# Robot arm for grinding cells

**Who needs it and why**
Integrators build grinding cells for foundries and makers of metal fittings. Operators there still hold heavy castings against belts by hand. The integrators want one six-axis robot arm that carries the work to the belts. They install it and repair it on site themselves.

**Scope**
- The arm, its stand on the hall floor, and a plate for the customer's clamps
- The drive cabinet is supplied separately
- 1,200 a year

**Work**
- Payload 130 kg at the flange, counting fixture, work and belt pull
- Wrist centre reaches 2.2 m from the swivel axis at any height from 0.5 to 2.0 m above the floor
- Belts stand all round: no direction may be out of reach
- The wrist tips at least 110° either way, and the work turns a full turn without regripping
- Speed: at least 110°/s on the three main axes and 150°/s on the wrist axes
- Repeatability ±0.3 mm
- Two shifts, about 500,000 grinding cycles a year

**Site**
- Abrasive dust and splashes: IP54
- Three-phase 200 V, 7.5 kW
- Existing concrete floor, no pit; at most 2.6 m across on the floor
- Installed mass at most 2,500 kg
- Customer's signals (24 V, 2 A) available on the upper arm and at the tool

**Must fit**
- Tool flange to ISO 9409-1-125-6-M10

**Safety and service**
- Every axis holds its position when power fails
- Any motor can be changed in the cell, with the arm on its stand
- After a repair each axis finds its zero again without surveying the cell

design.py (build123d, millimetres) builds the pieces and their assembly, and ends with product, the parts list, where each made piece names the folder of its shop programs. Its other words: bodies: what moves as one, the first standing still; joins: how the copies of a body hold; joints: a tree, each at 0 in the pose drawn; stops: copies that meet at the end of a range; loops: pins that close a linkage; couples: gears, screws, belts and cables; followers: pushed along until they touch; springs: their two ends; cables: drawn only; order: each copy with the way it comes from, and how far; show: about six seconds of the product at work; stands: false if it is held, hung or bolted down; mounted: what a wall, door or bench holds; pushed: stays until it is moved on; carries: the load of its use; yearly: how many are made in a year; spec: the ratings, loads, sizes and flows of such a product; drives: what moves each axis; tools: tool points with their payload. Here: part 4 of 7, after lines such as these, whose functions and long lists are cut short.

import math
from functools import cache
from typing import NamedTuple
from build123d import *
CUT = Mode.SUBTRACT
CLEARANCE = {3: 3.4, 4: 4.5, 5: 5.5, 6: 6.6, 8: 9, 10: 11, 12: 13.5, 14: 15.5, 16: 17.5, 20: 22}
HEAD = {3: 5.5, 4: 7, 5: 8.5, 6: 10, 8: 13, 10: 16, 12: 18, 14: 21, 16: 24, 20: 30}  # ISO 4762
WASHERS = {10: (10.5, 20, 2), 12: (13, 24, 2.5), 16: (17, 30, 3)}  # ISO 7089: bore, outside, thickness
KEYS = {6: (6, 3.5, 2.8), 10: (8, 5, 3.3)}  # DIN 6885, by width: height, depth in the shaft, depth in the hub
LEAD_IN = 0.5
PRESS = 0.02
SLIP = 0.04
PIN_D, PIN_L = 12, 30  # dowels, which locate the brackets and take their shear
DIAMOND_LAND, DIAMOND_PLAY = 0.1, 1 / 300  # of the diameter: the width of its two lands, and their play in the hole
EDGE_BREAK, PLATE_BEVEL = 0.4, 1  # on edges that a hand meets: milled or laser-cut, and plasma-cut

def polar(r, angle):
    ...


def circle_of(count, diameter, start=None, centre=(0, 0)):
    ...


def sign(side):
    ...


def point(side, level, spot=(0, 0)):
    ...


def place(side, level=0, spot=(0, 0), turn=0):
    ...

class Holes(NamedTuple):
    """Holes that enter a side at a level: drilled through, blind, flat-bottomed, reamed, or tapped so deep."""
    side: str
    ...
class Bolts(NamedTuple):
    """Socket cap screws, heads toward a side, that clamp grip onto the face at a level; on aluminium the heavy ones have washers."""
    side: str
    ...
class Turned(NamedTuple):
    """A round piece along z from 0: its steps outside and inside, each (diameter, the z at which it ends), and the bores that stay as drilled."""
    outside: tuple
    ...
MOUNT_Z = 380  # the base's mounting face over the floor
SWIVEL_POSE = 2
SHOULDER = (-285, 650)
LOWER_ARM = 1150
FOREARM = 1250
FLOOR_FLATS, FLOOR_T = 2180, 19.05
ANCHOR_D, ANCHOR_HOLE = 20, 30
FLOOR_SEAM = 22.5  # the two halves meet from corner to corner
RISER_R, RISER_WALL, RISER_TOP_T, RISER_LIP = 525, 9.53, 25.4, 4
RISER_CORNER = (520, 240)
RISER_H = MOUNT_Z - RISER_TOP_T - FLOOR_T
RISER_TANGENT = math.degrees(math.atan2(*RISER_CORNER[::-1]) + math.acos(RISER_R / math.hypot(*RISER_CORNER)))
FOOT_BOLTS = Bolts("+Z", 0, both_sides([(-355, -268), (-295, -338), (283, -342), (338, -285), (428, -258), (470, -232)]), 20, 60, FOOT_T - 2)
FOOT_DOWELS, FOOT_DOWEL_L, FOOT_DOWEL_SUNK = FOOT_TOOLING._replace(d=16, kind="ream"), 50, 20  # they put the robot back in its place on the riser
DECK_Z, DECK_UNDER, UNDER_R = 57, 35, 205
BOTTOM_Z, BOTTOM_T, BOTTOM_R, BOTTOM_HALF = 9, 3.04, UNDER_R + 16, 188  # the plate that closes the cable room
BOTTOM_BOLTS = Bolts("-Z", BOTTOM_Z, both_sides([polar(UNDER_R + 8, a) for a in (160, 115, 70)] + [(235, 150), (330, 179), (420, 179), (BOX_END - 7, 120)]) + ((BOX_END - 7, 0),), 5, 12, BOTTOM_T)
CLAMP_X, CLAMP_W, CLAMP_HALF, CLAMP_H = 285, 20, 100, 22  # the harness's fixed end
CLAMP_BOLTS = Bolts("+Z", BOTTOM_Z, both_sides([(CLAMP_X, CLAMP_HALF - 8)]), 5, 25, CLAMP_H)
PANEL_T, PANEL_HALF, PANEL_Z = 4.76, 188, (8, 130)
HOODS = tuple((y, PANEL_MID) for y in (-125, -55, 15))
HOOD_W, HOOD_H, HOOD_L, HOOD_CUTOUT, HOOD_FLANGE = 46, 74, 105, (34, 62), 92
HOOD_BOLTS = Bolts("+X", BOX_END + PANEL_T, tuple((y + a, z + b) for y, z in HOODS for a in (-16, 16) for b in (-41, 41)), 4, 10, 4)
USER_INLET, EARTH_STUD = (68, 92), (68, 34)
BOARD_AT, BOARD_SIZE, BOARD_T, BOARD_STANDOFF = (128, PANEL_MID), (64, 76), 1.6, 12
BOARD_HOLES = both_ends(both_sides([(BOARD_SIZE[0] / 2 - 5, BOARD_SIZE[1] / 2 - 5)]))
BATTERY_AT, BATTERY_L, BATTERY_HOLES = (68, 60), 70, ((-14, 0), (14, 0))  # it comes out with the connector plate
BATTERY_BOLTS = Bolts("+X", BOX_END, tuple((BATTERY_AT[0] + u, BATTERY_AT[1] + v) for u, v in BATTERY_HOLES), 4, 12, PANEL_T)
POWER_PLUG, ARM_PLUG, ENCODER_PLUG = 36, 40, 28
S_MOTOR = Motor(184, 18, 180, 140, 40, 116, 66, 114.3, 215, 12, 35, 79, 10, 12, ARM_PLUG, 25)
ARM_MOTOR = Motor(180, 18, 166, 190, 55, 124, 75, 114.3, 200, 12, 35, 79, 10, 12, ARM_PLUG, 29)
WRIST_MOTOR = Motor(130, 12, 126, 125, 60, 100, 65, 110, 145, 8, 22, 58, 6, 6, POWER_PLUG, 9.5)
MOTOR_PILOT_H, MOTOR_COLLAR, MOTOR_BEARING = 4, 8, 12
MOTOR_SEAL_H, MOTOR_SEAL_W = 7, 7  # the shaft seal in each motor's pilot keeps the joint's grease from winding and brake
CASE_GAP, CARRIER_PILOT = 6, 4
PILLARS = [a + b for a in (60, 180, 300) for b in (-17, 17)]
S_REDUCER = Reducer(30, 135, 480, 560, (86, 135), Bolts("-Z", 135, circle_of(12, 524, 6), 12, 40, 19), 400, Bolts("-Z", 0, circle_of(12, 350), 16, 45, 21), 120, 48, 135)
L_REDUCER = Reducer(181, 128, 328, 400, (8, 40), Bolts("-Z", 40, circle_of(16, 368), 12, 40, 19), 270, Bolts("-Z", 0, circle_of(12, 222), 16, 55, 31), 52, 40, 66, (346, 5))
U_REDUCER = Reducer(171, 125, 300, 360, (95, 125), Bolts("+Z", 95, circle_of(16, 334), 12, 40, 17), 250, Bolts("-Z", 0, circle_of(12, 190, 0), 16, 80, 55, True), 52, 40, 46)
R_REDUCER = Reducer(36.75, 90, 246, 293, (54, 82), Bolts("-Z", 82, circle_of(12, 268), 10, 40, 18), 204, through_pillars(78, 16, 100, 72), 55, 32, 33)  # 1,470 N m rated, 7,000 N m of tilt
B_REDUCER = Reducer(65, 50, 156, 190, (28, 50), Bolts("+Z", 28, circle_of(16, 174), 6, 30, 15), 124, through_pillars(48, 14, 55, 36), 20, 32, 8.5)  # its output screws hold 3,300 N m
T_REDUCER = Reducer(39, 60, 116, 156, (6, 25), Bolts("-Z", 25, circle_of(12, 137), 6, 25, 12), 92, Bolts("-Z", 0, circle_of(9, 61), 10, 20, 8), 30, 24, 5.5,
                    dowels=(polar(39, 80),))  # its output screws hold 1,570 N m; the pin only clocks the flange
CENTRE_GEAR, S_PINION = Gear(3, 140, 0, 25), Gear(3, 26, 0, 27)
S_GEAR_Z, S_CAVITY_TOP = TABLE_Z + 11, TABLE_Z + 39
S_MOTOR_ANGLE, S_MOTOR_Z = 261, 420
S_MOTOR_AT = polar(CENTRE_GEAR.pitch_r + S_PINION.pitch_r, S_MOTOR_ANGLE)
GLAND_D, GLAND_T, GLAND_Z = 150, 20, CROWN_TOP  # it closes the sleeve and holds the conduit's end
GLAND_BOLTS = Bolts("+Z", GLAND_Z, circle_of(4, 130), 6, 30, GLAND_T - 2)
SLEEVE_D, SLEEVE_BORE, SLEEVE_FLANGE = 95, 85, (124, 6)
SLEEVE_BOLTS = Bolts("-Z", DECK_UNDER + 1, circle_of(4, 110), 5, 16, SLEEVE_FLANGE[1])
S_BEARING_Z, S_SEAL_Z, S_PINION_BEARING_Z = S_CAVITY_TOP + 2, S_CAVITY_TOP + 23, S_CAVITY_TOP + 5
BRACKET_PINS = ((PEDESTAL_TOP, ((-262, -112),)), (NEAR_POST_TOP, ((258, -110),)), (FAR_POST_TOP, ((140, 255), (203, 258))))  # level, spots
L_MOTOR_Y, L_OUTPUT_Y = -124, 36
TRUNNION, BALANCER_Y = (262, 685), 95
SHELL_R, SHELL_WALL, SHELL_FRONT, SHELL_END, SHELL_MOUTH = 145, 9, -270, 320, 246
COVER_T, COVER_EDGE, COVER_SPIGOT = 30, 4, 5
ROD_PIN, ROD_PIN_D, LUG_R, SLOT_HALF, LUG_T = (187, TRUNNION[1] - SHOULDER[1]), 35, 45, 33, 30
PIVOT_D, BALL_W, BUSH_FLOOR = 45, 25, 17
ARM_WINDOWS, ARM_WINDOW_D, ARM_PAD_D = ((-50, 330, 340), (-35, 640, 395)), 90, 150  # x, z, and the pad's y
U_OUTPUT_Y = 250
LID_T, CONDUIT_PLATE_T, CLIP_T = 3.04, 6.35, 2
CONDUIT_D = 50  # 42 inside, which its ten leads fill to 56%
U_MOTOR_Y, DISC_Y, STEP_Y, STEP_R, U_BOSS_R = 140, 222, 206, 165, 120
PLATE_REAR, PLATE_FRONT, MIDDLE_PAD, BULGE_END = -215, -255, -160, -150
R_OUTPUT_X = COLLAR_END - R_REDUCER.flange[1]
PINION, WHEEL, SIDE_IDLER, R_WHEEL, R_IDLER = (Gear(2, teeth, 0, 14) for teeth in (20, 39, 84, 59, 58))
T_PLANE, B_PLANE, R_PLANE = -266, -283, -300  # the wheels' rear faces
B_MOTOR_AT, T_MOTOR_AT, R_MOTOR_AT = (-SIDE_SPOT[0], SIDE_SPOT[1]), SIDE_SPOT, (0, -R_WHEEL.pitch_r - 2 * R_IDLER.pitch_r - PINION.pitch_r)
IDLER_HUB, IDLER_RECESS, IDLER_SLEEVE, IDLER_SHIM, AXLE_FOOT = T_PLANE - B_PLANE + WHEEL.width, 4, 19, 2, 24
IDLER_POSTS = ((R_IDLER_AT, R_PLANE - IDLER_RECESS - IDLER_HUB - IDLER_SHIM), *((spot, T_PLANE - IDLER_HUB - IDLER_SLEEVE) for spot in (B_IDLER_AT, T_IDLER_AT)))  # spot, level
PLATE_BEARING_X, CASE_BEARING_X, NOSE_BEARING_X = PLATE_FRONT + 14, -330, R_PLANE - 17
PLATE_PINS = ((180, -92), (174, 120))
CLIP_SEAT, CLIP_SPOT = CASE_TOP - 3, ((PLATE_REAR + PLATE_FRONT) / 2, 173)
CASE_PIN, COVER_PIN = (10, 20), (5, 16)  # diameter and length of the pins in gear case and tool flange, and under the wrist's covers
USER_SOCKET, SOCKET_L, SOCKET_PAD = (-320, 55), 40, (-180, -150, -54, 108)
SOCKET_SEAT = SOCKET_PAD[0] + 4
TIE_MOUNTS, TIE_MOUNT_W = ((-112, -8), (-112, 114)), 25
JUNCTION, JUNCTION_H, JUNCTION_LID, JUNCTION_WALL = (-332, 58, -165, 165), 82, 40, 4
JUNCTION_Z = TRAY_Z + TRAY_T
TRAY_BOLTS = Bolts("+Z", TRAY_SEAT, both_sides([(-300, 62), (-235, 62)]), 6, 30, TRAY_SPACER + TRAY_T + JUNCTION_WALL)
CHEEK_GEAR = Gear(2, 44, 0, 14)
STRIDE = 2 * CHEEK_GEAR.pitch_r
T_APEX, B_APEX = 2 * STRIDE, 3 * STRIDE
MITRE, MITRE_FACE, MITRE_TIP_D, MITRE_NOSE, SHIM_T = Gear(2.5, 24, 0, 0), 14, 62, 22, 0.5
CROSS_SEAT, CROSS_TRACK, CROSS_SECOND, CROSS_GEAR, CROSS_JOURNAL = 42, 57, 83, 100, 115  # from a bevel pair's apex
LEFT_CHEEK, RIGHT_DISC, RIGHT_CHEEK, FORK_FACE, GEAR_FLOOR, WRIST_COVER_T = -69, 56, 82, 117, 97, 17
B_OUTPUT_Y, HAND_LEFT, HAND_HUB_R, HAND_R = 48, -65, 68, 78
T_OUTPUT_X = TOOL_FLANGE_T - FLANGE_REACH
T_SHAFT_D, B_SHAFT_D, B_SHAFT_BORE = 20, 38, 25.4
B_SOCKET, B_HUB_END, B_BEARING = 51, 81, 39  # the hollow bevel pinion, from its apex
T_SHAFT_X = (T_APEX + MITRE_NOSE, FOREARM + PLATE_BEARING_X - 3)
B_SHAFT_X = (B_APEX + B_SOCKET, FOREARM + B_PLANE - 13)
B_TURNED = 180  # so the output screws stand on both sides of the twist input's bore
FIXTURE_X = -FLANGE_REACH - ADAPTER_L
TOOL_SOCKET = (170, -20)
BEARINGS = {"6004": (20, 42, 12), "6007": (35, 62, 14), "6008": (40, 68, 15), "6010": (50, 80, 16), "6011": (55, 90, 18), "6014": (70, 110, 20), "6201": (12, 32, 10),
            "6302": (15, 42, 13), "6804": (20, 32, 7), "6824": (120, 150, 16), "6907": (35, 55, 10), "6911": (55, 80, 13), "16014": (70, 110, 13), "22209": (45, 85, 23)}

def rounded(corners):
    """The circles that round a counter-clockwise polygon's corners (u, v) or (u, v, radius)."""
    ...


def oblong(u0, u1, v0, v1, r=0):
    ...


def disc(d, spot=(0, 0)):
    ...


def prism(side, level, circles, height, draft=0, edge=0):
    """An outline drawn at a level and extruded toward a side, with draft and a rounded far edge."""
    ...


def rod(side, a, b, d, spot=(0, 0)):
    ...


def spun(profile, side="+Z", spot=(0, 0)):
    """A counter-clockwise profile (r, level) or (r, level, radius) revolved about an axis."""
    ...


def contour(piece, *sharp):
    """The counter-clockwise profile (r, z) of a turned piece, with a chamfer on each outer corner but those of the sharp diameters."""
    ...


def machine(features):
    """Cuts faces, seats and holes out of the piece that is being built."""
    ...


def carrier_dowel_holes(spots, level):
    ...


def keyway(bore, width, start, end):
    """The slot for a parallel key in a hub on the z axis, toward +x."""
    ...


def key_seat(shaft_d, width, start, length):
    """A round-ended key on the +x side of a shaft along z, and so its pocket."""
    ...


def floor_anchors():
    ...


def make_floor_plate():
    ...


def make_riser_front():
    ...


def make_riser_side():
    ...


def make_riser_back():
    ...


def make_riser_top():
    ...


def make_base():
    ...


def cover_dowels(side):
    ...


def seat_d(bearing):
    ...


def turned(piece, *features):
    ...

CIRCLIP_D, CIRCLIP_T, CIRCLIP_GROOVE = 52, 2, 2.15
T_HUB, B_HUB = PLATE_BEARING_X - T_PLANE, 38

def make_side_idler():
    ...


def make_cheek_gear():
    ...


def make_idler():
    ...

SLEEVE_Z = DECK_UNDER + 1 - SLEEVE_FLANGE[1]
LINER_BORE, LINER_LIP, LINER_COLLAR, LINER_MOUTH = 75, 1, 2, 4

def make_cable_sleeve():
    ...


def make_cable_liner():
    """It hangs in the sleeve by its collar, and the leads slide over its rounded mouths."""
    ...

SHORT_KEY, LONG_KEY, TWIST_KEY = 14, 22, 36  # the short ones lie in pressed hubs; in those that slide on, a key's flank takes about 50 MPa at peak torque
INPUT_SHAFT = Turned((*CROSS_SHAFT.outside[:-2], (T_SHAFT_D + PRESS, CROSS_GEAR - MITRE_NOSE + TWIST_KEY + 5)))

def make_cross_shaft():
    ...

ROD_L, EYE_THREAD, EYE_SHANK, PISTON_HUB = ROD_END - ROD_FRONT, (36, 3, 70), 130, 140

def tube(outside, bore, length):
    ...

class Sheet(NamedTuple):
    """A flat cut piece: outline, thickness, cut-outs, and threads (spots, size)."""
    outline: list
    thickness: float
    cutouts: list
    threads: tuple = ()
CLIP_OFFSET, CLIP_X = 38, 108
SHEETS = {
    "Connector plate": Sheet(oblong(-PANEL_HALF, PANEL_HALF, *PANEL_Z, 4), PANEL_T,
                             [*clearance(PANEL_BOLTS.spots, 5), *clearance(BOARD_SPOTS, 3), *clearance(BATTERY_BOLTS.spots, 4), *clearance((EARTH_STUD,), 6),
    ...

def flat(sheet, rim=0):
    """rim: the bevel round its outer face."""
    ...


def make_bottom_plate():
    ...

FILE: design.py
def make_hub_lid():
    return flat(SHEETS["Hub lid"], EDGE_BREAK)


def make_elbow_lid():
    return flat(SHEETS["Elbow lid"], EDGE_BREAK)


def make_conduit_plate():
    return flat(SHEETS["Conduit plate"])


def make_box_tray():
    return flat(SHEETS["Box tray"])


def make_battery_board():
    """Feeds the six encoders from the battery while the cabinet is off."""
    w, h = BOARD_SIZE
    return flat(Sheet(oblong(-w / 2, w / 2, -h / 2, h / 2), BOARD_T, [disc(3.2, spot) for spot in BOARD_HOLES]))


# ================================================================ bought: servo motors
def motor_levels(m):
    """The z of the stator's two ends, of the frame's end, and of the brake's end."""
    return -m.flange_t - 14, MOTOR_BEARING - m.frame, -m.frame, -m.frame - m.brake


def motor_section(m, ribs=False, inset=0):
    half, notch = m.width / 2 - inset, polar(m.bolt_circle / 2, 45)[0] - HEAD[m.screw] / 2 - 2.5
    with BuildSketch() as section:
        Rectangle(2 * half, 2 * notch)
        Rectangle(2 * notch, 2 * half)
        chamfer([v for v in section.vertices() if max(abs(v.X), abs(v.Y)) > notch + 1], 4)
        if ribs:
            with PolarLocations(half, 4):
                with GridLocations(1, (2 * notch - 22) / 8, 1, 9):
                    Rectangle(7, notch / 11, mode=CUT)
    return section.sketch


def motor_sockets(m):
    """Where the power socket and the encoder socket end: (x, z)."""
    return (m.width / 2 + 14, -m.frame - m.brake / 2), (m.cap_d / 2 + 12, -m.frame - m.brake - m.cap / 2)


def make_motor_frame(m):
    front, rear, shield, end = motor_levels(m)
    r, journal, (x, z) = m.width / 2 - 9, m.shaft_d / 2 + 3, motor_sockets(m)[0]
    with BuildPart() as frame:
        add(prism("-Z", 0, oblong(-m.flange / 2, m.flange / 2, -m.flange / 2, m.flange / 2, 12), m.flange_t))
        add(rod("Z", 0, MOTOR_PILOT_H, m.pilot))
        extrude(Plane.XY.offset(-m.flange_t) * motor_section(m, True), amount=shield + m.flange_t)
        extrude(Plane.XY.offset(shield) * motor_section(m, m is S_MOTOR), amount=14 - m.brake)
        extrude(Plane.XY.offset(end + 14) * motor_section(m, True, 4), amount=-14)
        add(rod("X", m.width / 2 - 8, x, m.plug, (0, z)))
        add(spun([(0, end), (journal + 1, end), (journal + 1, end + 5), (r - 8, end + 5), (r - 8, shield - 4), (journal + 10, shield - 4), (journal + 10, shield),
                  (journal + 16, shield), (journal + 16, rear), (r, rear), (r, front), (journal + 16, front), (journal + 16, front + MOTOR_BEARING), (journal + 10, front + MOTOR_BEARING),
                  (journal + 10, front + 16), (journal + 0.5, front + 16), (journal + 0.5, MOTOR_PILOT_H), (0, MOTOR_PILOT_H)]), mode=CUT)
        add(rod("Z", MOTOR_PILOT_H - MOTOR_SEAL_W, MOTOR_PILOT_H, 2 * (journal + MOTOR_SEAL_H)), mode=CUT)
        machine([Holes("+Z", 0, circle_of(4, m.bolt_circle), CLEARANCE[m.screw], m.flange_t), Holes("+X", x, ((0, z),), m.plug - 8, 10)])
    return frame.part


def make_motor_stator(m):
    front, rear, *_ = motor_levels(m)
    r, bore, turns = m.width / 2 - 9, 0.28 * m.width, 0.13 * m.frame
    return spun([(bore, rear + turns), (bore + 4, rear + turns), (bore + 4, rear + 2, 4), (r - 5, rear + 2, 4), (r - 5, rear + turns), (r, rear + turns), (r, front - turns),
                 (r - 5, front - turns), (r - 5, front - 2, 4), (bore + 4, front - 2, 4), (bore + 4, front - turns), (bore, front - turns)])


def make_motor_rotor(m):
    """Shaft with magnets, brake disc and key."""
    front, rear, shield, end = motor_levels(m)
    journal, magnets, turns = m.shaft_d / 2 + 3 - SLIP / 2, 0.28 * m.width - 0.8, 0.13 * m.frame
    with BuildPart() as rotor:
        add(spun([(0, end - 22), (5, end - 22), (5, end + 8), (journal, end + 8), (journal, shield - 13), (magnets, shield - 13), (magnets, shield - 8), (journal, shield - 8),
                  (journal, rear + 0.05), (journal + 4, rear + 0.05), (journal + 4, rear + turns), (magnets, rear + turns), (magnets, front - turns), (journal + 4, front - turns),
                  (journal + 4, front - 0.05), (journal, front - 0.05), (journal, MOTOR_COLLAR - 1), (m.shaft_d / 2, MOTOR_COLLAR - 1), (m.shaft_d / 2, m.shaft - 1),
                  (m.shaft_d / 2 - 1, m.shaft), (0, m.shaft)]))
        add(key_seat(m.shaft_d, m.key, MOTOR_COLLAR + 4, m.shaft - MOTOR_COLLAR - 12))
        machine([Holes("+Z", m.shaft, ((0, 0),), m.end_screw, 2.5 * m.end_screw)])
    return rotor.part


def make_motor_bearing(m):
    return turned(Turned(((m.shaft_d + 38, MOTOR_BEARING),), ((m.shaft_d + 6, MOTOR_BEARING),)))


def make_motor_seal(m):
    journal = m.shaft_d + 6
    return lip_seal(journal, journal + 2 * MOTOR_SEAL_H, MOTOR_SEAL_W)


def make_motor_brake(m):
    """Spring-applied: coil body, armature and back plate on both sides of the disc."""
    *_, shield, end = motor_levels(m)
    r, hub, magnets = m.width / 2 - 17, m.shaft_d / 2 + 5, 0.28 * m.width + 0.5
    return spun([(hub, end + 5), (r, end + 5), (r, shield - 4), (hub + 10, shield - 4), (hub + 10, shield - 7.8), (magnets, shield - 7.8), (magnets, shield - 13.2), (hub, shield - 13.2)])


def make_motor_encoder(m):
    """Absolute encoder with a hollow shaft, under its closed, ribbed cap."""
    end, r, (x, z) = motor_levels(m)[3], m.cap_d / 2, motor_sockets(m)[1]
    with BuildPart() as encoder:
        add(spun([(0, end - m.cap), (r - 3, end - m.cap, 5), (r - 2, end - 0.45 * m.cap), (r, end - 0.45 * m.cap), (r, end), (0, end)]))
        with BuildSketch(Plane.XY.offset(end - m.cap)):
            with PolarLocations(r - 2, 22, 30, 315):
                Rectangle(7, 4)
        extrude(amount=0.5 * m.cap, mode=CUT)
        add(rod("X", r - 6, x, ENCODER_PLUG, (0, z)))
        for spot in circle_of(4, 2 * r - 2):  # the cap's lugs, with their screws' heads
            add([rod("Z", end - 0.6 * m.cap, end, 12, spot), rod("Z", end - 0.6 * m.cap - 4, end, 7, spot)])
        add(rod("Z", end - m.cap + 5, end, 11), mode=CUT)
        add(spun([(0, end - m.cap + 5), (r - 9, end - m.cap + 5), (r - 9, end), (r - 20, end), (r - 20, end - 36), (0, end - 36)]), mode=CUT)
        add(rod("Z", end - 6, end, 2 * r - 4) - rod("Z", end - 6, end, 11))
        machine([Holes("+X", x, ((0, z),), ENCODER_PLUG - 8, 10)])
    return encoder.part


def make_angle_plug(d):
    """Keyed round plug with an elbow toward +x, on the socket's face at z = 0."""
    with BuildPart() as plug:
        add(spun([(0, -8), (d / 2 - 4, -8), (d / 2 - 4, 0), (d / 2 + 1, 0), (d / 2 + 1, 14, 1), (d / 2 - 3, 14), (d / 2 - 3, plug_axis(d) + d / 2 - 2, 9), (0, plug_axis(d) + d / 2 - 2)]))
        add(spun([(0, 0), (d / 2 - 4, 0), (d / 2 - 4, d - 14), (d / 2 - 2, d - 14), (d / 2 - 2, d, 2), (0, d)], "X", (0, plug_axis(d))))
    return plug.part


def plug_axis(d):
    return d / 2 + 14


# ================================================================ bought: cycloidal reducers
class Stage(NamedTuple):
    """The radii inside a reducer."""
    case: float
    carrier: float
    pin_circle: float
    pin: float
    input: float
    spur: float
    crank_circle: float
    eccentric: float


def stage(r):
    ring = 0.275 * (r.body_d - r.carrier_d)
    case = r.carrier_d / 2 + ring
    gear = max(r.input_d / 2 + 5, 0.22 * case)
    spur = min((case - gear - 3) / 2, 0.3 * case)
    return Stage(case, r.carrier_d / 2 - 0.4 * ring, case - 0.45 * ring, 0.25 * ring, gear, spur, gear + spur + 0.3, 0.006 * r.carrier_d)


def layers(r):
    """From the output face: seal, first bearing, discs, second bearing, the carrier's end, spur gears."""
    seal, discs, hold = max(0.13 * r.length, CASE_GAP + 3), 0.31 * r.length, 0.6 * r.length
    return CASE_GAP, seal, seal + 1, discs, hold, hold + discs - seal - 1, 0.8 * r.length, 0.83 * r.length, 0.96 * r.length


def pillar_spots(r):
    through = sign(r.output_bolts.side) > 0
    return r.output_bolts.spots if through else [polar(stage(r).crank_circle, a) for a in PILLARS]


def pillar_d(r):
    return max(0.13 * r.carrier_d, (CLEARANCE[r.output_bolts.size] + 5) * (sign(r.output_bolts.side) > 0))


def make_reducer_case(r):
    s, z, (low, high) = stage(r), layers(r), r.flange
    body, flange, bolts = r.body_d / 2, r.flange_d / 2, r.case_bolts
    with BuildPart() as case:
        add(spun([(s.case, CASE_GAP), (body, CASE_GAP), (body, r.length), (s.case, r.length), (s.case, z[4]), (s.pin_circle, z[4]), (s.pin_circle, z[3]), (s.case, z[3])]))
        add(spun([(body - 1, low), (flange, low, 1), (flange, high, 1), (body - 1, high)]))
        if r.pilot:
            add(tube(r.pilot[0], r.body_d - 2, r.pilot[1]).moved(Pos(0, 0, high)))
        add([rod("Z", z[3] + 0.5, z[4] - 0.5, 2 * s.pin, spot) for spot in circle_of(r.pins, 2 * s.pin_circle)])
        machine(bolts.clear(high - low - bolts.grip))
    return case.part


def make_reducer_carrier(r):
    s, z, bolts = stage(r), layers(r), r.output_bolts
    rim, bore = r.carrier_d / 2, r.input_d / 2 + SLIP
    with BuildPart() as carrier:
        add(spun([(bore, 0), (rim - LEAD_IN, 0), (rim, LEAD_IN), (rim, z[2]), (s.carrier, z[2]), (s.carrier, z[3]), (bore, z[3])]))
        add(spun([(bore, z[4]), (s.carrier, z[4]), (s.carrier, z[5]), (rim, z[5]), (rim, z[6]), (bore, z[6])]))
        add([rod("Z", z[3], z[4], pillar_d(r), spot) for spot in pillar_spots(r)])
        machine([Holes("+Z", z[6], circle_of(3, 2 * s.crank_circle, 0), 0.09 * r.carrier_d, z[6] - z[2]), carrier_dowel_holes(r.dowels, 0),
                 *(bolts.clear(round(z[6] - bolts.grip)) if sign(bolts.side) > 0 else bolts.tapped())])
    return carrier.part


def disc_t(r):
    return (layers(r)[4] - layers(r)[3] - 2) / 2


def make_reducer_disc(r):
    """One lobe fewer than the case has pins; the lobes stand just clear of them"""
    s, lobes = stage(r), r.pins - 1
    tip = s.pin_circle - s.pin - s.eccentric - 0.2
    with BuildPart() as wheel:
        with BuildSketch():
            with BuildLine():
                for k in range(2 * lobes):
                    middle = tip - 2 * s.eccentric * (k % 2)
                    ThreePointArc(*(polar(radius, (k + part) * 180 / lobes) for radius, part in ((tip - s.eccentric, 0), (middle, 0.5), (tip - s.eccentric, 1))))
            make_face()
            Circle(r.input_d / 2 + s.eccentric + 4, mode=CUT)
            with PolarLocations(s.crank_circle, 3):
                Circle(0.06 * r.carrier_d, mode=CUT)
            with Locations(*pillar_spots(r)):
                Circle(pillar_d(r) / 2 + s.eccentric + 0.3, mode=CUT)
        extrude(amount=disc_t(r))
    return wheel.part


def disc_places(r):
    return [Pos(way * stage(r).eccentric, 0, layers(r)[3] + 0.5 + k * (disc_t(r) + 1)) for k, way in enumerate((1, -1))]


def make_reducer_crank(r):
    """Crankshaft with two eccentrics and its spur gear, whose teeth aren't drawn"""
    s, z = stage(r), layers(r)
    with BuildPart() as crank:
        add(rod("Z", z[2], z[7], 0.09 * r.carrier_d))
        for at in disc_places(r):
            add(rod("Z", at.position.Z, at.position.Z + disc_t(r), 0.12 * r.carrier_d, (at.position.X, 0)))
        add(rod("Z", z[7], z[8], 2 * s.spur))
    return crank.part


def make_reducer_bearing(r):
    s, z = stage(r), layers(r)
    width = z[3] - z[2] - SLIP
    return turned(Turned(((2 * s.case - 2 * SLIP, width),), ((2 * s.carrier, width),)))


def make_reducer_seal(r):
    return lip_seal(r.carrier_d, 2 * stage(r).case, layers(r)[1] - CASE_GAP)


def lip_seal(shaft, outside, width):
    """Its lip is drawn as moulded, under the shaft's size."""
    a, b = shaft / 2 + 0.2, outside / 2
    wall, lip = min((b - a) / 4, width / 3), shaft / 2 - min(0.11 * (b - a), 1)
    return spun([(a, 0), (b, 0), (b, width), (b - wall, width), (b - wall, wall), (a + wall, wall), (a + wall, 0.8 * width), (a, 0.8 * width), (lip, 0.65 * width), (a, 0.35 * width)])


def input_gear(r, start, gear_end, stem, bore=0, collar=True):
    """The reducer's input gear in its bearings, from start to the stem's last step (diameter, z); its teeth aren't drawn"""
    s, z, d = stage(r), layers(r), r.input_d
    steps = [(d, z[4] - 4), (d + 6, z[4] - SLIP)] * collar + [(d, z[6] + SLIP), (2 * s.input, gear_end), *stem]
    inside = ((bore, steps[-1][1] - start),) if bore else ()
    return spun(contour(Turned(tuple((d, level - start) for d, level in steps), inside))).moved(Pos(0, 0, start))


def make_s_input_gear():
    foot = S_GEAR_Z - DECK_Z
    with BuildPart() as gear:
        add(input_gear(S_REDUCER, 12, foot, [(seat_d("6824"), S_BEARING_Z + BEARINGS["6824"][2] - DECK_Z)], SLEEVE_D + 5))
        add(key_seat(S_REDUCER.input_d, 10, foot + 1, CENTRE_GEAR.width - 2))
    return gear.part


def motor_socket(start, end):
    return [rod("Z", start, end, ARM_MOTOR.shaft_d + PRESS), keyway(ARM_MOTOR.shaft_d, ARM_MOTOR.key, start, end)]


def make_l_input_gear():
    flange = L_OUTPUT_Y - L_MOTOR_Y
    with BuildPart() as gear:
        add(input_gear(L_REDUCER, 12, L_REDUCER.length, [(L_REDUCER.input_d, flange - MOTOR_COLLAR)]))
        add(motor_socket(flange - ARM_MOTOR.shaft - 1, flange), mode=CUT)
    return gear.part


def make_u_input_gear():
    flange = U_MOTOR_Y - U_OUTPUT_Y
    with BuildPart() as gear:
        add(input_gear(U_REDUCER, flange + MOTOR_COLLAR, U_REDUCER.length, []))
        add(motor_socket(flange, flange + ARM_MOTOR.shaft + 1), mode=CUT)
    return gear.part


def make_r_input_gear():
    end = B_PLANE - B_HUB - 2 - R_OUTPUT_X
    with BuildPart() as gear:
        add(input_gear(R_REDUCER, 2, R_REDUCER.length, [(R_REDUCER.input_d, end)], B_SHAFT_D + 3))
        add(key_seat(R_REDUCER.input_d, 10, end - 26.5, 25))
    return gear.part


def make_b_input_gear():
    """It slides into the mounted reducer with its cheek gear and bearing already pressed on; that bearing holds it endwise in the cover."""
    seat, journal = CROSS_GEAR - B_OUTPUT_Y, CROSS_JOURNAL - B_OUTPUT_Y
    with BuildPart() as gear:
        add(input_gear(B_REDUCER, 4, seat, [(T_SHAFT_D + PRESS, journal), (seat_d("6302"), journal + BEARINGS["6302"][2])], collar=False))
        add(key_seat(T_SHAFT_D, 6, seat + 0.5, SHORT_KEY))
    return gear.part


def make_t_input_gear():
    mouth, floor = -CROSS_GEAR - T_OUTPUT_X, -MITRE_NOSE - INPUT_SHAFT.length - T_OUTPUT_X - 1
    with BuildPart() as gear:
        add(input_gear(T_REDUCER, 4, T_REDUCER.length, [(T_REDUCER.input_d + 4, mouth)]))
        add([rod("Z", floor, mouth, T_SHAFT_D + 2 * PRESS), keyway(T_SHAFT_D, 6, floor, mouth)], mode=CUT)
    return gear.part


# ================================================================ bought: bevel gears, bearings, fittings
def mitre_gap():
    """One tooth space of a straight mitre gear: an involute on the back cone, which shrinks toward the apex."""
    m, pitch = MITRE.module, MITRE.pitch_r * math.sqrt(2)
    base = pitch * math.cos(math.radians(20))

    def flank(radius):
        involute = [math.tan(a) - a for a in (math.radians(20), math.acos(base / radius))]
        half = math.degrees((math.pi * m / 2 + MITRE.backlash) / (2 * pitch) - involute[0] + involute[1])
        return Vector(*polar(radius, half)) - Vector(pitch, 0)

    side = [flank(radius) for radius in (base + 0.1, pitch, pitch + 1.2 * m)]
    floor = Vector(-1.25 * m, side[0].Y - 0.1)
    sections = []
    for share in (1.04, 0.92 - MITRE_FACE / pitch):
        cone = Plane((share * MITRE.pitch_r, 0, share * MITRE.pitch_r), (1, 0, -1), (1, 0, 1))
        left, right = ([cone.from_local_coords((share * p.X, way * share * p.Y)) for p in (floor, *side)] for way in (1, -1))
        sections.append(Wire([Edge.make_line(right[0], left[0]), Edge.make_line(*left[:2]), Edge.make_three_point_arc(*left[1:]), Edge.make_line(left[3], right[3]),
                              Edge.make_three_point_arc(*right[:0:-1]), Edge.make_line(right[1], right[0])]))
    return Solid.make_loft(sections, ruled=True)


def bevel(back):
    """Straight mitre gear with its apex at the origin; the teeth stand a quarter pitch off the keyway, so that two alike mesh."""
    r, tip, lift = MITRE.pitch_r, MITRE_TIP_D / 2, MITRE.module / math.sqrt(2)
    toe = 1 - MITRE_FACE / (r * math.sqrt(2))
    with BuildPart() as gear:
        add(spun([(back[-1][0] + LEAD_IN, MITRE_NOSE), (2 * r * toe - MITRE_NOSE, MITRE_NOSE), (toe * (r + lift), toe * (r - lift)), (tip, tip * (r - lift) / (r + lift)), (tip, 2 * r - tip),
                  (r - MITRE.module, r + MITRE.module), *back, (back[-1][0], MITRE_NOSE + LEAD_IN)]))
        with PolarLocations(0, MITRE.teeth, 90 / MITRE.teeth):
            add(mitre_gap(), mode=CUT)
    return gear.part


def make_mitre_gear():
    end, bore = CROSS_SEAT - SHIM_T, (T_SHAFT_D - PRESS) / 2
    with BuildPart() as gear:
        add(bevel([(17.5, MITRE.pitch_r + MITRE.module), (17.5, end), (bore + LEAD_IN, end), (bore, end - LEAD_IN)]))
        add(keyway(T_SHAFT_D, 6, 0, end), mode=CUT)
    return gear.part


def make_hollow_mitre_gear():
    hub, socket, seat = seat_d("6010") / 2, B_SHAFT_D / 2 - PRESS / 2, (BEARINGS["6804"][1] - PRESS) / 2
    floor, shoulder = B_SOCKET - BEARINGS["6804"][2] - 0.2, B_BEARING - 2 * SHIM_T
    with BuildPart() as gear:
        add(bevel([(MITRE.pitch_r - MITRE.module, shoulder), (hub, shoulder), (hub, B_HUB_END - 2), (hub - 1, B_HUB_END), (socket + LEAD_IN, B_HUB_END), (socket, B_HUB_END - LEAD_IN), (socket, B_SOCKET),
                   (seat + LEAD_IN, B_SOCKET), (seat, B_SOCKET - LEAD_IN), (seat, floor), (13.5, floor)]))
        add(keyway(B_SHAFT_D, 6, B_SOCKET, B_HUB_END), mode=CUT)
    return gear.part


def bearing_ring(name, outer):
    """One ring of a rolling bearing; the row of balls or rollers is drawn as a bead on the inner ring"""
    bore, outside, width = BEARINGS[name]
    pitch, ball = (bore + outside) / 4, min(0.14 * (outside - bore), 0.3 * width)
    gap = SLIP / 2 if outer else -SLIP / 2
    with BuildPart() as ring:
        with BuildSketch(Plane.XZ) as section:
            edge = outside / 2 if outer else bore / 2
            with Locations(((pitch + gap + edge) / 2, width / 2)):
                Rectangle(abs(edge - pitch - gap), width)
            chamfer([v for v in section.vertices() if abs(v.X - edge) < 0.01], LEAD_IN)
            with Locations((pitch, width / 2)):
                Circle(ball + gap, mode=CUT if outer else Mode.ADD)
        revolve(axis=Axis.Z)
    return ring.part


def make_key(length):
    return key_seat(2 * KEYS[6][1], 6, 0, length)


def make_screw(size, length):
    """ISO 4762."""
    with BuildPart() as screw:
        add(spun([(0, -length), (size / 2 - 0.6, -length), (size / 2, 0.6 - length), (size / 2, 0), (HEAD[size] / 2, 0), (HEAD[size] / 2, 0.9 * size), (0.44 * HEAD[size], size), (0, size)]))
        with BuildSketch(Plane.XY.offset(size)):
            RegularPolygon({3: 2.5, 4: 3, 5: 4, 6: 5, 8: 6, 10: 8, 12: 10, 14: 12, 16: 14, 20: 17}[size] / 2, 6, major_radius=False)
        extrude(amount=-0.55 * size, mode=CUT)
    return screw.part


def screw_for(bolts):
    return make_screw(bolts.size, bolts.length)


def hexagon(flats, start, end):
    with BuildPart() as nut:
        with BuildSketch(Plane.XY.offset(start)):
            RegularPolygon(flats / 2, 6, major_radius=False)
        extrude(amount=end - start)
    return nut.part


def make_dowel(d, length):
    return turned(Turned(((d, length),)))


def make_diamond_pin(d, length, shank=None):
    """A round shank that is bonded in, and a head that bears on two lands only, toward +y and -y."""
    r, land, shank = d / 2, DIAMOND_LAND * d / 2, shank or length / 2
    with BuildPart() as pin:
        add(turned(Turned(((d - PRESS, shank), (round(d * (1 - DIAMOND_PLAY), 2), length)))))
        with BuildSketch(Plane.XY.offset(shank)):
            Circle(d)
            Polygon((0.6 * r, 0), (land, r), (-land, r), (-0.6 * r, 0), (-land, -r), (land, -r), align=None, mode=CUT)
        extrude(amount=length, mode=CUT)
    return pin.part


def make_set_screw(size, length):
    """ISO 4026."""
    with BuildPart() as screw:
        add(rod("Z", -length, 0, size))
        add(hexagon(size / 2, -0.4 * size, 0), mode=CUT)
    return screw.part


def make_nut(flats, height, thread_d):
    with BuildPart() as nut:
        add(hexagon(flats, 0, height))
        add(rod("Z", 0, height, thread_d), mode=CUT)
    return nut.part


def washer_for(bolts):
    bore, outside, thickness = WASHERS[bolts.size]
    return tube(outside, bore, thickness)


def make_circlip():
    """DIN 471, as it sits in its groove."""
    r = CIRCLIP_D / 2
    with BuildPart() as clip:
        with BuildSketch():
            with Locations((0, 1)):
                Circle(r + 4.4)
            with Locations((0, -r - 2)):
                Rectangle(17, 10)
                Rectangle(7, 20, mode=CUT)
            Circle(r, mode=CUT)
            with Locations((-6, -r - 3), (6, -r - 3)):
                Circle(1.25, mode=CUT)
        extrude(amount=CIRCLIP_T)
    return clip.part


ARM_HOOD, WRIST_HOOD, SIGNAL_HOOD = HOODS
HARNESS = {  # source, diameter, lane on the bottom plate, the angle from which it enters the sleeve
    "S power": (ARM_HOOD, 15, 0, 0), "S signal": (SIGNAL_HOOD, 8, 77, 158), "L power": (ARM_HOOD, 15, -16, 0), "L signal": (SIGNAL_HOOD, 8, -31, -71),
    "U power": (WRIST_HOOD, 15, 16, 0), "U signal": (SIGNAL_HOOD, 8, 42, 90), "R power": (WRIST_HOOD, 10, -42, -90), "R signal": (SIGNAL_HOOD, 7, 50, 106),
    "B power": (WRIST_HOOD, 10, -53, -111), "B signal": (SIGNAL_HOOD, 7, 58, 121), "T power": (WRIST_HOOD, 10, -64, -132), "T signal": (SIGNAL_HOOD, 7, -74, -151),
    "user": (USER_INLET, 10, 67, 139), "box": (USER_INLET, 12, 31, 68)}
CONDUIT_AT = (0, 13)
HEAD_LEADS = {"S power": (9, -26), "S signal": (24, -19), "L power": (-9, -26), "L signal": (-24, -19)}  # their places in the gland; the others lie in the conduit


def make_harness_clamp():
    """Split bar, whose rubber inserts grip each lead in its lane."""
    with BuildPart() as clamp:
        add(prism("+Z", BOTTOM_Z, oblong(CLAMP_X - CLAMP_W / 2, CLAMP_X + CLAMP_W / 2, -CLAMP_HALF, CLAMP_HALF, 4), CLAMP_H))
        add([rod("X", CLAMP_X - CLAMP_W, CLAMP_X + CLAMP_W, d, (lane, lane_z(d))) for _, d, lane, _ in HARNESS.values()], mode=CUT)
        machine(CLAMP_BOLTS.clear())
    return clamp.part


def lane_z(d):
    return BOTTOM_Z + d / 2 + 1.2


def make_crown_gland():
    """Split cable entry: it holds the conduit's end, and the four leads beside that slide and turn in lip seals."""
    with BuildPart() as gland:
        add(prism("+Z", 0, disc(GLAND_D), GLAND_T, edge=3))
        add(rod("Z", 0, GLAND_T, CONDUIT_D, CONDUIT_AT), mode=CUT)
        for name, spot in HEAD_LEADS.items():
            r = HARNESS[name][1] / 2
            add(spun([(0, 0), (r + 1, 0), (r + 1, GLAND_T - 3), (r, GLAND_T - 1), (r, GLAND_T), (0, GLAND_T)], "Z", spot), mode=CUT)
        machine(GLAND_BOLTS._replace(level=0).clear(GLAND_T - GLAND_BOLTS.grip))
    return gland.part


def make_anchor():
    """Stud, washer and nut of a floor anchor; what lies in the concrete is left out."""
    with BuildPart() as anchor:
        add(spun([(0, 0), (ANCHOR_HOLE / 2 - 0.5, 0), (ANCHOR_HOLE / 2 - 0.5, FLOOR_T), (28, FLOOR_T), (28, FLOOR_T + 4), (ANCHOR_D / 2, FLOOR_T + 4), (ANCHOR_D / 2, FLOOR_T + 34, 2), (0, FLOOR_T + 34)]))
        add(hexagon(30, FLOOR_T + 4, FLOOR_T + 21))
    return anchor.part


def make_shoulder_screw():
    with BuildPart() as screw:
        add(spun([(0, -22), (8, -22), (8, 0), (10 - SLIP / 2, 0), (10 - SLIP / 2, 20), (15, 20), (15, 34, 2), (0, 34)]))
        add(hexagon(10, 26, 34), mode=CUT)
    return screw.part


def make_grease_nipple():
    with BuildPart() as nipple:
        add(spun([(0, -6), (5, -6), (5, 1), (2.5, 1), (2.5, 7), (3.3, 9, 1), (2, 12), (0, 12)]))
        add(hexagon(12, 0, 4))
    return nipple.part


def make_rod_end():
    """ISO 12240-4, 35 bore, M36 x 3: eye at the origin, shank toward +z. The ball is drawn as a cylinder"""
    with BuildPart() as eye:
        add(spun([(22, -10.5), (41, -10.5, 3), (41, 10.5, 3), (22, 10.5)], "Y"))
        add(rod("Z", 34, EYE_SHANK, EYE_THREAD[0]))
    return eye.part

def make_rod_end_ball():
    face = BALL_W / 2
    return spun([(ROD_PIN_D / 2, -face), (23.5, -face), (23.5, -10.6), (22 - SLIP, -10.6), (22 - SLIP, 10.6), (23.5, 10.6), (23.5, face), (ROD_PIN_D / 2, face)], "Y")


def make_hood_socket():
    w, h = HOOD_CUTOUT
    with BuildPart() as socket:
        add(prism("+Z", 0, oblong(-HOOD_W / 2, HOOD_W / 2, -HOOD_FLANGE / 2, HOOD_FLANGE / 2, 3), HOOD_BOLTS.grip))
        add(prism("+Z", -16, oblong(1 - w / 2, w / 2 - 1, 1 - h / 2, h / 2 - 1, 3), 42))
        machine([Holes("+Z", HOOD_BOLTS.grip, tuple((y - HOODS[0][0], z - HOODS[0][1]) for y, z in HOOD_BOLTS.spots[:4]), CLEARANCE[4], HOOD_BOLTS.grip)])
    return socket.part


def make_hood():
    w, h = HOOD_CUTOUT
    with BuildPart() as hood:
        add(prism("+X", -HOOD_W / 2, rounded([(-HOOD_H / 2, 10, 2), (HOOD_H / 2, 10, 2), (HOOD_H / 2, HOOD_L - 35, 25), (10, HOOD_L, 8), (-HOOD_H / 2, HOOD_L, 8)]), HOOD_W))
        for way in (-1, 1):  # the two locking levers, closed
            lever = rounded([(way * y, z, 2) for y, z in ((8, 24), (HOOD_H / 2 + 1.5, 24), (HOOD_H / 2 + 1.5, 54), (HOOD_H / 2 - 6, 54), (8, 34))[::way]])
            add(prism("+X", -HOOD_W / 2 - 2, lever, HOOD_W + 4))
        add(prism("+Z", 9, oblong(1 - w / 2, w / 2 - 1, 1 - h / 2, h / 2 - 1, 3), 17), mode=CUT)
        add(hexagon(42, HOOD_L, HOOD_L + 14).moved(Pos(0, -15, 0) * Rot(0, 0, 30)))
        add(spun([(0, HOOD_L), (20.5, HOOD_L), (20.5, HOOD_L + 30), (22.5, HOOD_L + 30), (22.5, HOOD_L + 55, 3), (0, HOOD_L + 55)], "Z", (0, -15)))
    return hood.part


def make_panel_gland():
    """Cable gland; its lock nut clamps it on the connector plate."""
    with BuildPart() as gland:
        add(spun([(0, -5), (10, -5), (10, PANEL_T + 6), (12, PANEL_T + 6), (12, PANEL_T + 26, 4), (0, PANEL_T + 26)]))
        add(hexagon(24, PANEL_T, PANEL_T + 6))
        add(rod("Z", -11, 40, 14), mode=CUT)
    return gland.part


BATTERY_INSERTS = BATTERY_BOLTS._replace(side="-Z", level=0, spots=BATTERY_HOLES)


def make_battery_pack():
    with BuildPart() as pack:
        add(prism("+Z", 0, oblong(-22, 22, -12, 12, 6), BATTERY_L, edge=3))
        machine(BATTERY_INSERTS.tapped())
    return pack.part


def make_conduit_clip():
    """P-clip: its screw at the origin, the conduit along y."""
    r = CONDUIT_D / 2 + 0.5
    with BuildPart() as clip:
        add(rod("Y", -10, 10, 2 * r + 4, (CLIP_OFFSET, r + 2)))
        add(prism("+Z", 0, oblong(-9, CLIP_OFFSET, -10, 10), CLIP_T))
        add([rod("Y", -11, 11, 2 * r, (CLIP_OFFSET, r + 2)), rod("Z", -1, 3, CLEARANCE[6])], mode=CUT)
    return clip.part


def junction_outline(inset=0):
    x0, x1, y0, y1 = JUNCTION
    return oblong(x0 + inset, x1 - inset, y0 + inset, y1 - inset, 12 - inset)


LID_BOLTS = Bolts("+Z", JUNCTION_H, tuple((x, y) for x in (JUNCTION[0] + 14, JUNCTION[1] - 14) for y in (JUNCTION[2] + 14, JUNCTION[3] - 14)), 6, 25, 12)
BOX_SOCKETS, BOX_GLAND = tuple((y, 40) for y in (-116, -45, 22, 85)), (-10, 26)
BOX_SOCKET_D, BOX_RIBS = 24, (27, 48)
BOX_OUTLETS = ((POWER_PLUG, (-60, 45)), (ENCODER_PLUG, (100, 40)))  # in the front wall: plug, spot


def make_junction_box():
    with BuildPart() as box:
        add(prism("+Z", 0, junction_outline(), JUNCTION_H))
        for x in (end + way * back for end, way in zip(JUNCTION[:2], (1, -1)) for back in BOX_RIBS):
            add(prism("+Z", 0, oblong(x - 2, x + 2, JUNCTION[2] - 2, JUNCTION[3] + 2), JUNCTION_H))
        add(prism("+Z", JUNCTION_WALL, junction_outline(JUNCTION_WALL), JUNCTION_H), mode=CUT)
        add([rod("Z", 1, JUNCTION_H, 22, spot) for spot in LID_BOLTS.spots])
        machine([*LID_BOLTS.tapped(), Holes("+Z", JUNCTION_WALL, TRAY_BOLTS.spots, CLEARANCE[6], JUNCTION_WALL),
                 Holes("+X", JUNCTION[1], BOX_SOCKETS, BOX_SOCKET_D, JUNCTION_WALL), Holes("-Y", JUNCTION[2], (BOX_GLAND,), ENCODER_PLUG - 8, JUNCTION_WALL),
                 *(Holes("-X", JUNCTION[0], (spot,), plug - 8, JUNCTION_WALL) for plug, spot in BOX_OUTLETS)])
    return box.part


def make_junction_lid():
    with BuildPart() as lid:
        add(prism("+Z", JUNCTION_H, junction_outline(-1), JUNCTION_LID, 2, 5))
        add(prism("+Z", JUNCTION_H, junction_outline(-3), 6))
        add(prism("+Z", JUNCTION_H, junction_outline(JUNCTION_WALL), JUNCTION_LID - JUNCTION_WALL), mode=CUT)
        add([rod("Z", JUNCTION_H, JUNCTION_H + JUNCTION_LID - 2, 22, spot) for spot in LID_BOLTS.spots])
        add([prism("+Z", JUNCTION_H + 22, oblong(x - 12, x + 12, JUNCTION[2] - 3, JUNCTION[2] + 2), 20) for x in (JUNCTION[0] + 55, JUNCTION[1] - 50)], mode=CUT)
        machine(LID_BOLTS.clear(JUNCTION_LID - LID_BOLTS.grip))
    return lid.part


def make_box_socket():
    return spun([(0, -10), (BOX_SOCKET_D / 2, -10), (BOX_SOCKET_D / 2, 0), (19, 0), (19, 3), (15, 3), (15, 10), (12, 10), (12, 4), (0, 4)])


def make_socket_cap():
    return spun([(14.6, 0), (20, 0), (20, 8), (13, 12), (13, 32, 4), (0, 32), (0, 7), (14.6, 7)])


def make_user_socket():
    return spun([(0, -12), (5, -12), (5, 0), (16.5, 0), (16.5, SOCKET_L, 2), (POWER_PLUG / 2 - 4, SOCKET_L), (POWER_PLUG / 2 - 4, SOCKET_L - 10), (0, SOCKET_L - 10)])


def make_tie_mount():
    half = TIE_MOUNT_W / 2
    with BuildPart() as mount:
        add(prism("+Z", 0, oblong(-half, half, -half, half, 2), 2))
        add(prism("+Z", 2, oblong(-6, 6, -6, 6, 2), 3))
        add(prism("+Z", 2, oblong(-half, half, -2.5, 2.5), 1.6), mode=CUT)
    return mount.part


def make_earth_lug():
    with BuildPart() as lug:
        add(prism("+Z", 0, [(0, 0, 6), (0, -16, 4)], 1))
        add(rod("Y", -28, -14, 7, (0, 3.5)))
        add(rod("Z", 0, 1, 6.4), mode=CUT)
    return lug.part


# ================================================================ where the links and units stand
FLOOR = Rot(0, 0, -SWIVEL_POSE)
RISER = FLOOR * Pos(0, 0, FLOOR_T + RISER_H / 2)
RISER_BACK_X = RISER_CORNER[0] - RISER_WALL * math.cos(math.radians(RISER_TANGENT))
BASE = FLOOR * Pos(0, 0, MOUNT_Z)
HEAD_AT = Pos(0, 0, MOUNT_Z)
ARM = HEAD_AT * Pos(SHOULDER[0], 0, SHOULDER[1])
ELBOW = ARM * Pos(0, 0, LOWER_ARM)
WRIST = ELBOW * Pos(-FOREARM, 0, 0)
FLANGE = WRIST * place("-X", T_OUTPUT_X + CARRIER_PILOT)
BALANCER = HEAD_AT * Pos(TRUNNION[0], BALANCER_Y, TRUNNION[1]) * Rot(0, 90, 0)
BOX_AT = ELBOW * Pos(0, 0, JUNCTION_Z)

S_GEARING = HEAD_AT * Pos(0, 0, DECK_Z)
L_GEARING = ARM * place("-Y", L_OUTPUT_Y)
U_GEARING = ELBOW * place("+Y", U_OUTPUT_Y)
R_GEARING = ELBOW * place("+X", R_OUTPUT_X)
B_GEARING = WRIST * place("+Y", B_OUTPUT_Y, turn=B_TURNED)
T_GEARING = WRIST * place("+X", T_OUTPUT_X)


def meshing(wheel, pinion, angle, turn=0):
    """How far a pinion is turned to mesh with a wheel, itself turned so far, that sees it at an angle."""
    return angle + 180 + (180 + (angle - turn) * wheel.teeth) / pinion.teeth


def wrist_train(level, spot, wheel, idler):
    """The motor's frame, with its sockets down, its rotor, and how far the idler is turned."""
    angle = math.degrees(math.atan2(-spot[1], spot[0]))
    turn = meshing(wheel, idler, angle)
    return ELBOW * place("-X", level, spot, 90), ELBOW * place("-X", level, spot, meshing(idler, PINION, angle, turn)), turn


S_DRIVE = HEAD_AT * place("-Z", S_MOTOR_Z, S_MOTOR_AT, 180)
S_ROTOR = HEAD_AT * place("-Z", S_MOTOR_Z, S_MOTOR_AT, -meshing(CENTRE_GEAR, S_PINION, S_MOTOR_ANGLE))
L_ROTOR = ARM * place("+Y", L_MOTOR_Y)
L_DRIVE = L_ROTOR * Rot(0, 0, 90)
U_DRIVE = U_ROTOR = ELBOW * place("+Y", U_MOTOR_Y)
R_DRIVE, R_ROTOR, R_TURN = wrist_train(MIDDLE_PAD, R_MOTOR_AT, R_WHEEL, R_IDLER)
B_DRIVE, B_ROTOR, B_TURN = wrist_train(PLATE_REAR, B_MOTOR_AT, WHEEL, SIDE_IDLER)
T_DRIVE, T_ROTOR, T_TURN = wrist_train(PLATE_REAR, T_MOTOR_AT, WHEEL, SIDE_IDLER)
AXLES = [ELBOW * place("+X", level - AXLE_FOOT, spot) for spot, level in IDLER_POSTS]
AXLE_BEARINGS = [axle * Pos(0, 0, AXLE_FOOT + spacer + z) for axle, spacer in zip(AXLES, (IDLER_SHIM, IDLER_SLEEVE, IDLER_SLEEVE)) for z in (0, IDLER_HUB - BEARINGS["6004"][2])]
MOTOR_SEAL_AT = Pos(0, 0, MOTOR_PILOT_H - MOTOR_SEAL_W)
DRIVES = {"S": (S_DRIVE, S_MOTOR, 45), "L": (L_DRIVE, ARM_MOTOR, 180), "U": (U_DRIVE, ARM_MOTOR, 0),  # with the way that the plugs' elbows point
          "R": (R_DRIVE, WRIST_MOTOR, -90), "B": (B_DRIVE, WRIST_MOTOR, -90), "T": (T_DRIVE, WRIST_MOTOR, -90)}
POWER_PLUGS, SIGNAL_PLUGS = ({axis: at * place("+X", motor_sockets(m)[k][0], (0, motor_sockets(m)[k][1]), turn) for axis, (at, m, turn) in DRIVES.items()} for k in (0, 1))
USER_AT = ELBOW * place("-Y", SOCKET_SEAT, USER_SOCKET)
USER_PLUG = USER_AT * Pos(0, 0, SOCKET_L) * Rot(0, 0, 35)
TOOL_SOCKET_AT = WRIST * place("+X", FIXTURE_X, TOOL_SOCKET)
TOOL_PLUG = TOOL_SOCKET_AT * Pos(0, 0, SOCKET_L) * Rot(0, 0, -90)
BOX_PLUG = BOX_AT * place("-Y", JUNCTION[2], BOX_GLAND, 180)
BOX_TOOL_PLUG, BOX_SUPPLY_PLUG = (BOX_AT * place("-X", JUNCTION[0], spot, 150) for _, spot in BOX_OUTLETS)

HALF_TOOTH = 180 / CHEEK_GEAR.teeth
BEND_SHAFT, TWIST_SHAFT = WRIST * place("+X", B_SHAFT_X[0]), WRIST * place("+X", T_SHAFT_X[0])
BEND_CROSS, BEND_INPUT = WRIST * place("+Y", 0, (B_APEX, 0)), WRIST * place("+Y", turn=HALF_TOOTH)
TWIST_CROSS, TWIST_CENTRE, TWIST_INPUT = WRIST * place("-Y", 0, (T_APEX, 0)), WRIST * place("-Y"), WRIST * place("-X")
IDLERS = [WRIST * place(side, sign(side) * CROSS_GEAR, (x, 0), turn) for side, x, turn in (("+Y", 2 * STRIDE, HALF_TOOTH), ("+Y", STRIDE, 0), ("-Y", STRIDE, HALF_TOOTH))]
CONDUIT_PLATES = [ARM * place("+Y", y, (x, z)) for x, z, y in ARM_WINDOWS]
CLIPS = [at * Pos(CLIP_X - CLIP_OFFSET, 0, CONDUIT_PLATE_T) for at in CONDUIT_PLATES]
ELBOW_CLIP = ELBOW * place("+Z", CLIP_SEAT, CLIP_SPOT, 90)
CROSS_SHAFTS = (BEND_CROSS, TWIST_CROSS, TWIST_CENTRE, TWIST_INPUT)
TWIST_MITRE, HOLLOW_MITRE = WRIST * place("+X", T_APEX), WRIST * place("+X", B_APEX)
PLACES_6004 = [*AXLE_BEARINGS, ELBOW * place("-X", NOSE_BEARING_X, R_MOTOR_AT), TWIST_MITRE * Pos(0, 0, CROSS_SEAT)]
PLACES_6008 = [*(shaft * Pos(0, 0, CROSS_SEAT) for shaft in CROSS_SHAFTS), TWIST_INPUT * Pos(0, 0, CROSS_SECOND)]
PLACES_6302 = [shaft * Pos(0, 0, CROSS_JOURNAL) for shaft in (*CROSS_SHAFTS[:3], BEND_INPUT)]
COVER_FRONT = SHELL_FRONT - COVER_T


def trunnion_places(out):
    return [HEAD_AT * place(side, BALANCER_Y + sign(side) * out, TRUNNION) for side in ("-Y", "+Y")]


def diamond_place(side, level, spot, centre=(0, 0)):
    """A diamond pin with its relieved sides on the line to the dowel or spigot that centres the piece."""
    return Plane(point(side, level, spot), point(side, level, centre) - point(side, level, spot), point(side, sign(side))).location


COVER_PINS = [(side, sign(side) * (FORK_FACE - COVER_PIN[1] / 2), cover_dowels(side)) for side in ("-Y", "+Y")]
HEAD_PINS = [(level - PIN_L / 2, spot) for level, spots in BRACKET_PINS for spot in spots]
BRACKET_DOWELS = [*(HEAD_AT * place("+Z", *pin) for pin in HEAD_PINS[::2]), ELBOW * place("+X", PLATE_REAR - PIN_L / 2, PLATE_PINS[0])]
BRACKET_DIAMONDS = [*(HEAD_AT * diamond_place("+Z", *pin, centre) for (_, centre), pin in zip(HEAD_PINS[::2], HEAD_PINS[1::2])),
                    ELBOW * diamond_place("+X", PLATE_REAR - PIN_L / 2, *PLATE_PINS[::-1])]


def key_places(shaft, d, keys):
    return [shaft * Pos(d / 2 - KEYS[6][1], 0, start) for start, _ in keys]


def crank_places(r):
    return [Pos(*spot) for spot in circle_of(3, 2 * stage(r).crank_circle, 0)]


def main_bearing_places(r):
    return [Pos(0, 0, layers(r)[2]), Pos(0, 0, layers(r)[4] + SLIP)]


def motor_bearing_places(m):
    front, _, shield, _ = motor_levels(m)
    return [Pos(0, 0, front), Pos(0, 0, shield)]


def placed(piece, places):
    return [piece.moved(at) for at in places]


if __name__ == "__main__":
    arm_motor_frame = make_motor_frame(ARM_MOTOR)
    arm_motor_stator = make_motor_stator(ARM_MOTOR)
    arm_motor_rotor = make_motor_rotor(ARM_MOTOR)
    arm_motor_brake = make_motor_brake(ARM_MOTOR)
    arm_motor_encoder = make_motor_encoder(ARM_MOTOR)
    arm_motor_bearing = make_motor_bearing(ARM_MOTOR)
    diamond = make_diamond_pin(*CASE_PIN)
    wrist_motor_frame = make_motor_frame(WRIST_MOTOR)
    wrist_motor_stator = make_motor_stator(WRIST_MOTOR)
    wrist_motor_rotor = make_motor_rotor(WRIST_MOTOR)
    wrist_motor_brake = make_motor_brake(WRIST_MOTOR)
    wrist_motor_encoder = make_motor_encoder(WRIST_MOTOR)
    wrist_motor_bearing = make_motor_bearing(WRIST_MOTOR)
    twist_key = make_key(TWIST_KEY)
    mitre_gear = make_mitre_gear()
    cross_shaft = make_cross_shaft()
    short_key = make_key(SHORT_KEY)
    cheek_gear = make_cheek_gear()
    idler = make_idler()
    side_idler = make_side_idler()
    conduit_clip = make_conduit_clip()
    clip_screw = make_screw(6, 8)
    grease_nipple = make_grease_nipple()
    grease_plug = make_set_screw(10, 10)
    power_plug = make_angle_plug(POWER_PLUG)
    signal_plug = make_angle_plug(ENCODER_PLUG)
    user_socket = make_user_socket()
    assembly = Compound(children=[
        *placed(make_floor_plate(), [FLOOR * Rot(0, 0, a - FLOOR_SEAM) for a in (0, 180)]),  # Floor plate
        *placed(make_anchor(), [FLOOR * Pos(*spot) for spot in floor_anchors()]),  # Anchor
        RISER * make_riser_front(),  # Riser front-1
        *placed(make_riser_side(), [RISER * Rot(a, 0, 0) for a in (0, 180)]),  # Riser side
        RISER * place("+X", RISER_BACK_X) * make_riser_back(),  # Riser back-1
        BASE * make_riser_top(),  # Riser top-1
        BASE * make_base(),  # Base-1
        *placed(screw_for(FOOT_BOLTS), FOOT_BOLTS.places(BASE)),  # Foot screw
        BASE * Pos(*FOOT_DOWELS.spots[0], -FOOT_DOWEL_SUNK) * make_dowel(FOOT_DOWELS.d, FOOT_DOWEL_L),  # Foot dowel-1
        BASE * diamond_place("+Z", -FOOT_DOWEL_SUNK, *FOOT_DOWELS.spots[::-1]) * make_diamond_pin(FOOT_DOWELS.d, FOOT_DOWEL_L, FOOT_DOWEL_SUNK),  # Foot diamond pin-1
        BASE * Pos(0, 0, BOTTOM_Z - BOTTOM_T) * make_bottom_plate(),  # Bottom plate-1
        *placed(screw_for(BOTTOM_BOLTS), BOTTOM_BOLTS.places(BASE)),  # Bottom screw
        BASE * make_harness_clamp(),  # Harness clamp-1
        *placed(screw_for(CLAMP_BOLTS), CLAMP_BOLTS.places(BASE)),  # Harness clamp screw
        BASE * Pos(0, 0, SLEEVE_Z) * make_cable_sleeve(),  # Cable sleeve-1
        BASE * Pos(0, 0, SLEEVE_Z - LINER_LIP) * make_cable_liner(),  # Cable liner-1
        *placed(screw_for(SLEEVE_BOLTS), SLEEVE_BOLTS.places(BASE)),  # Sleeve screw
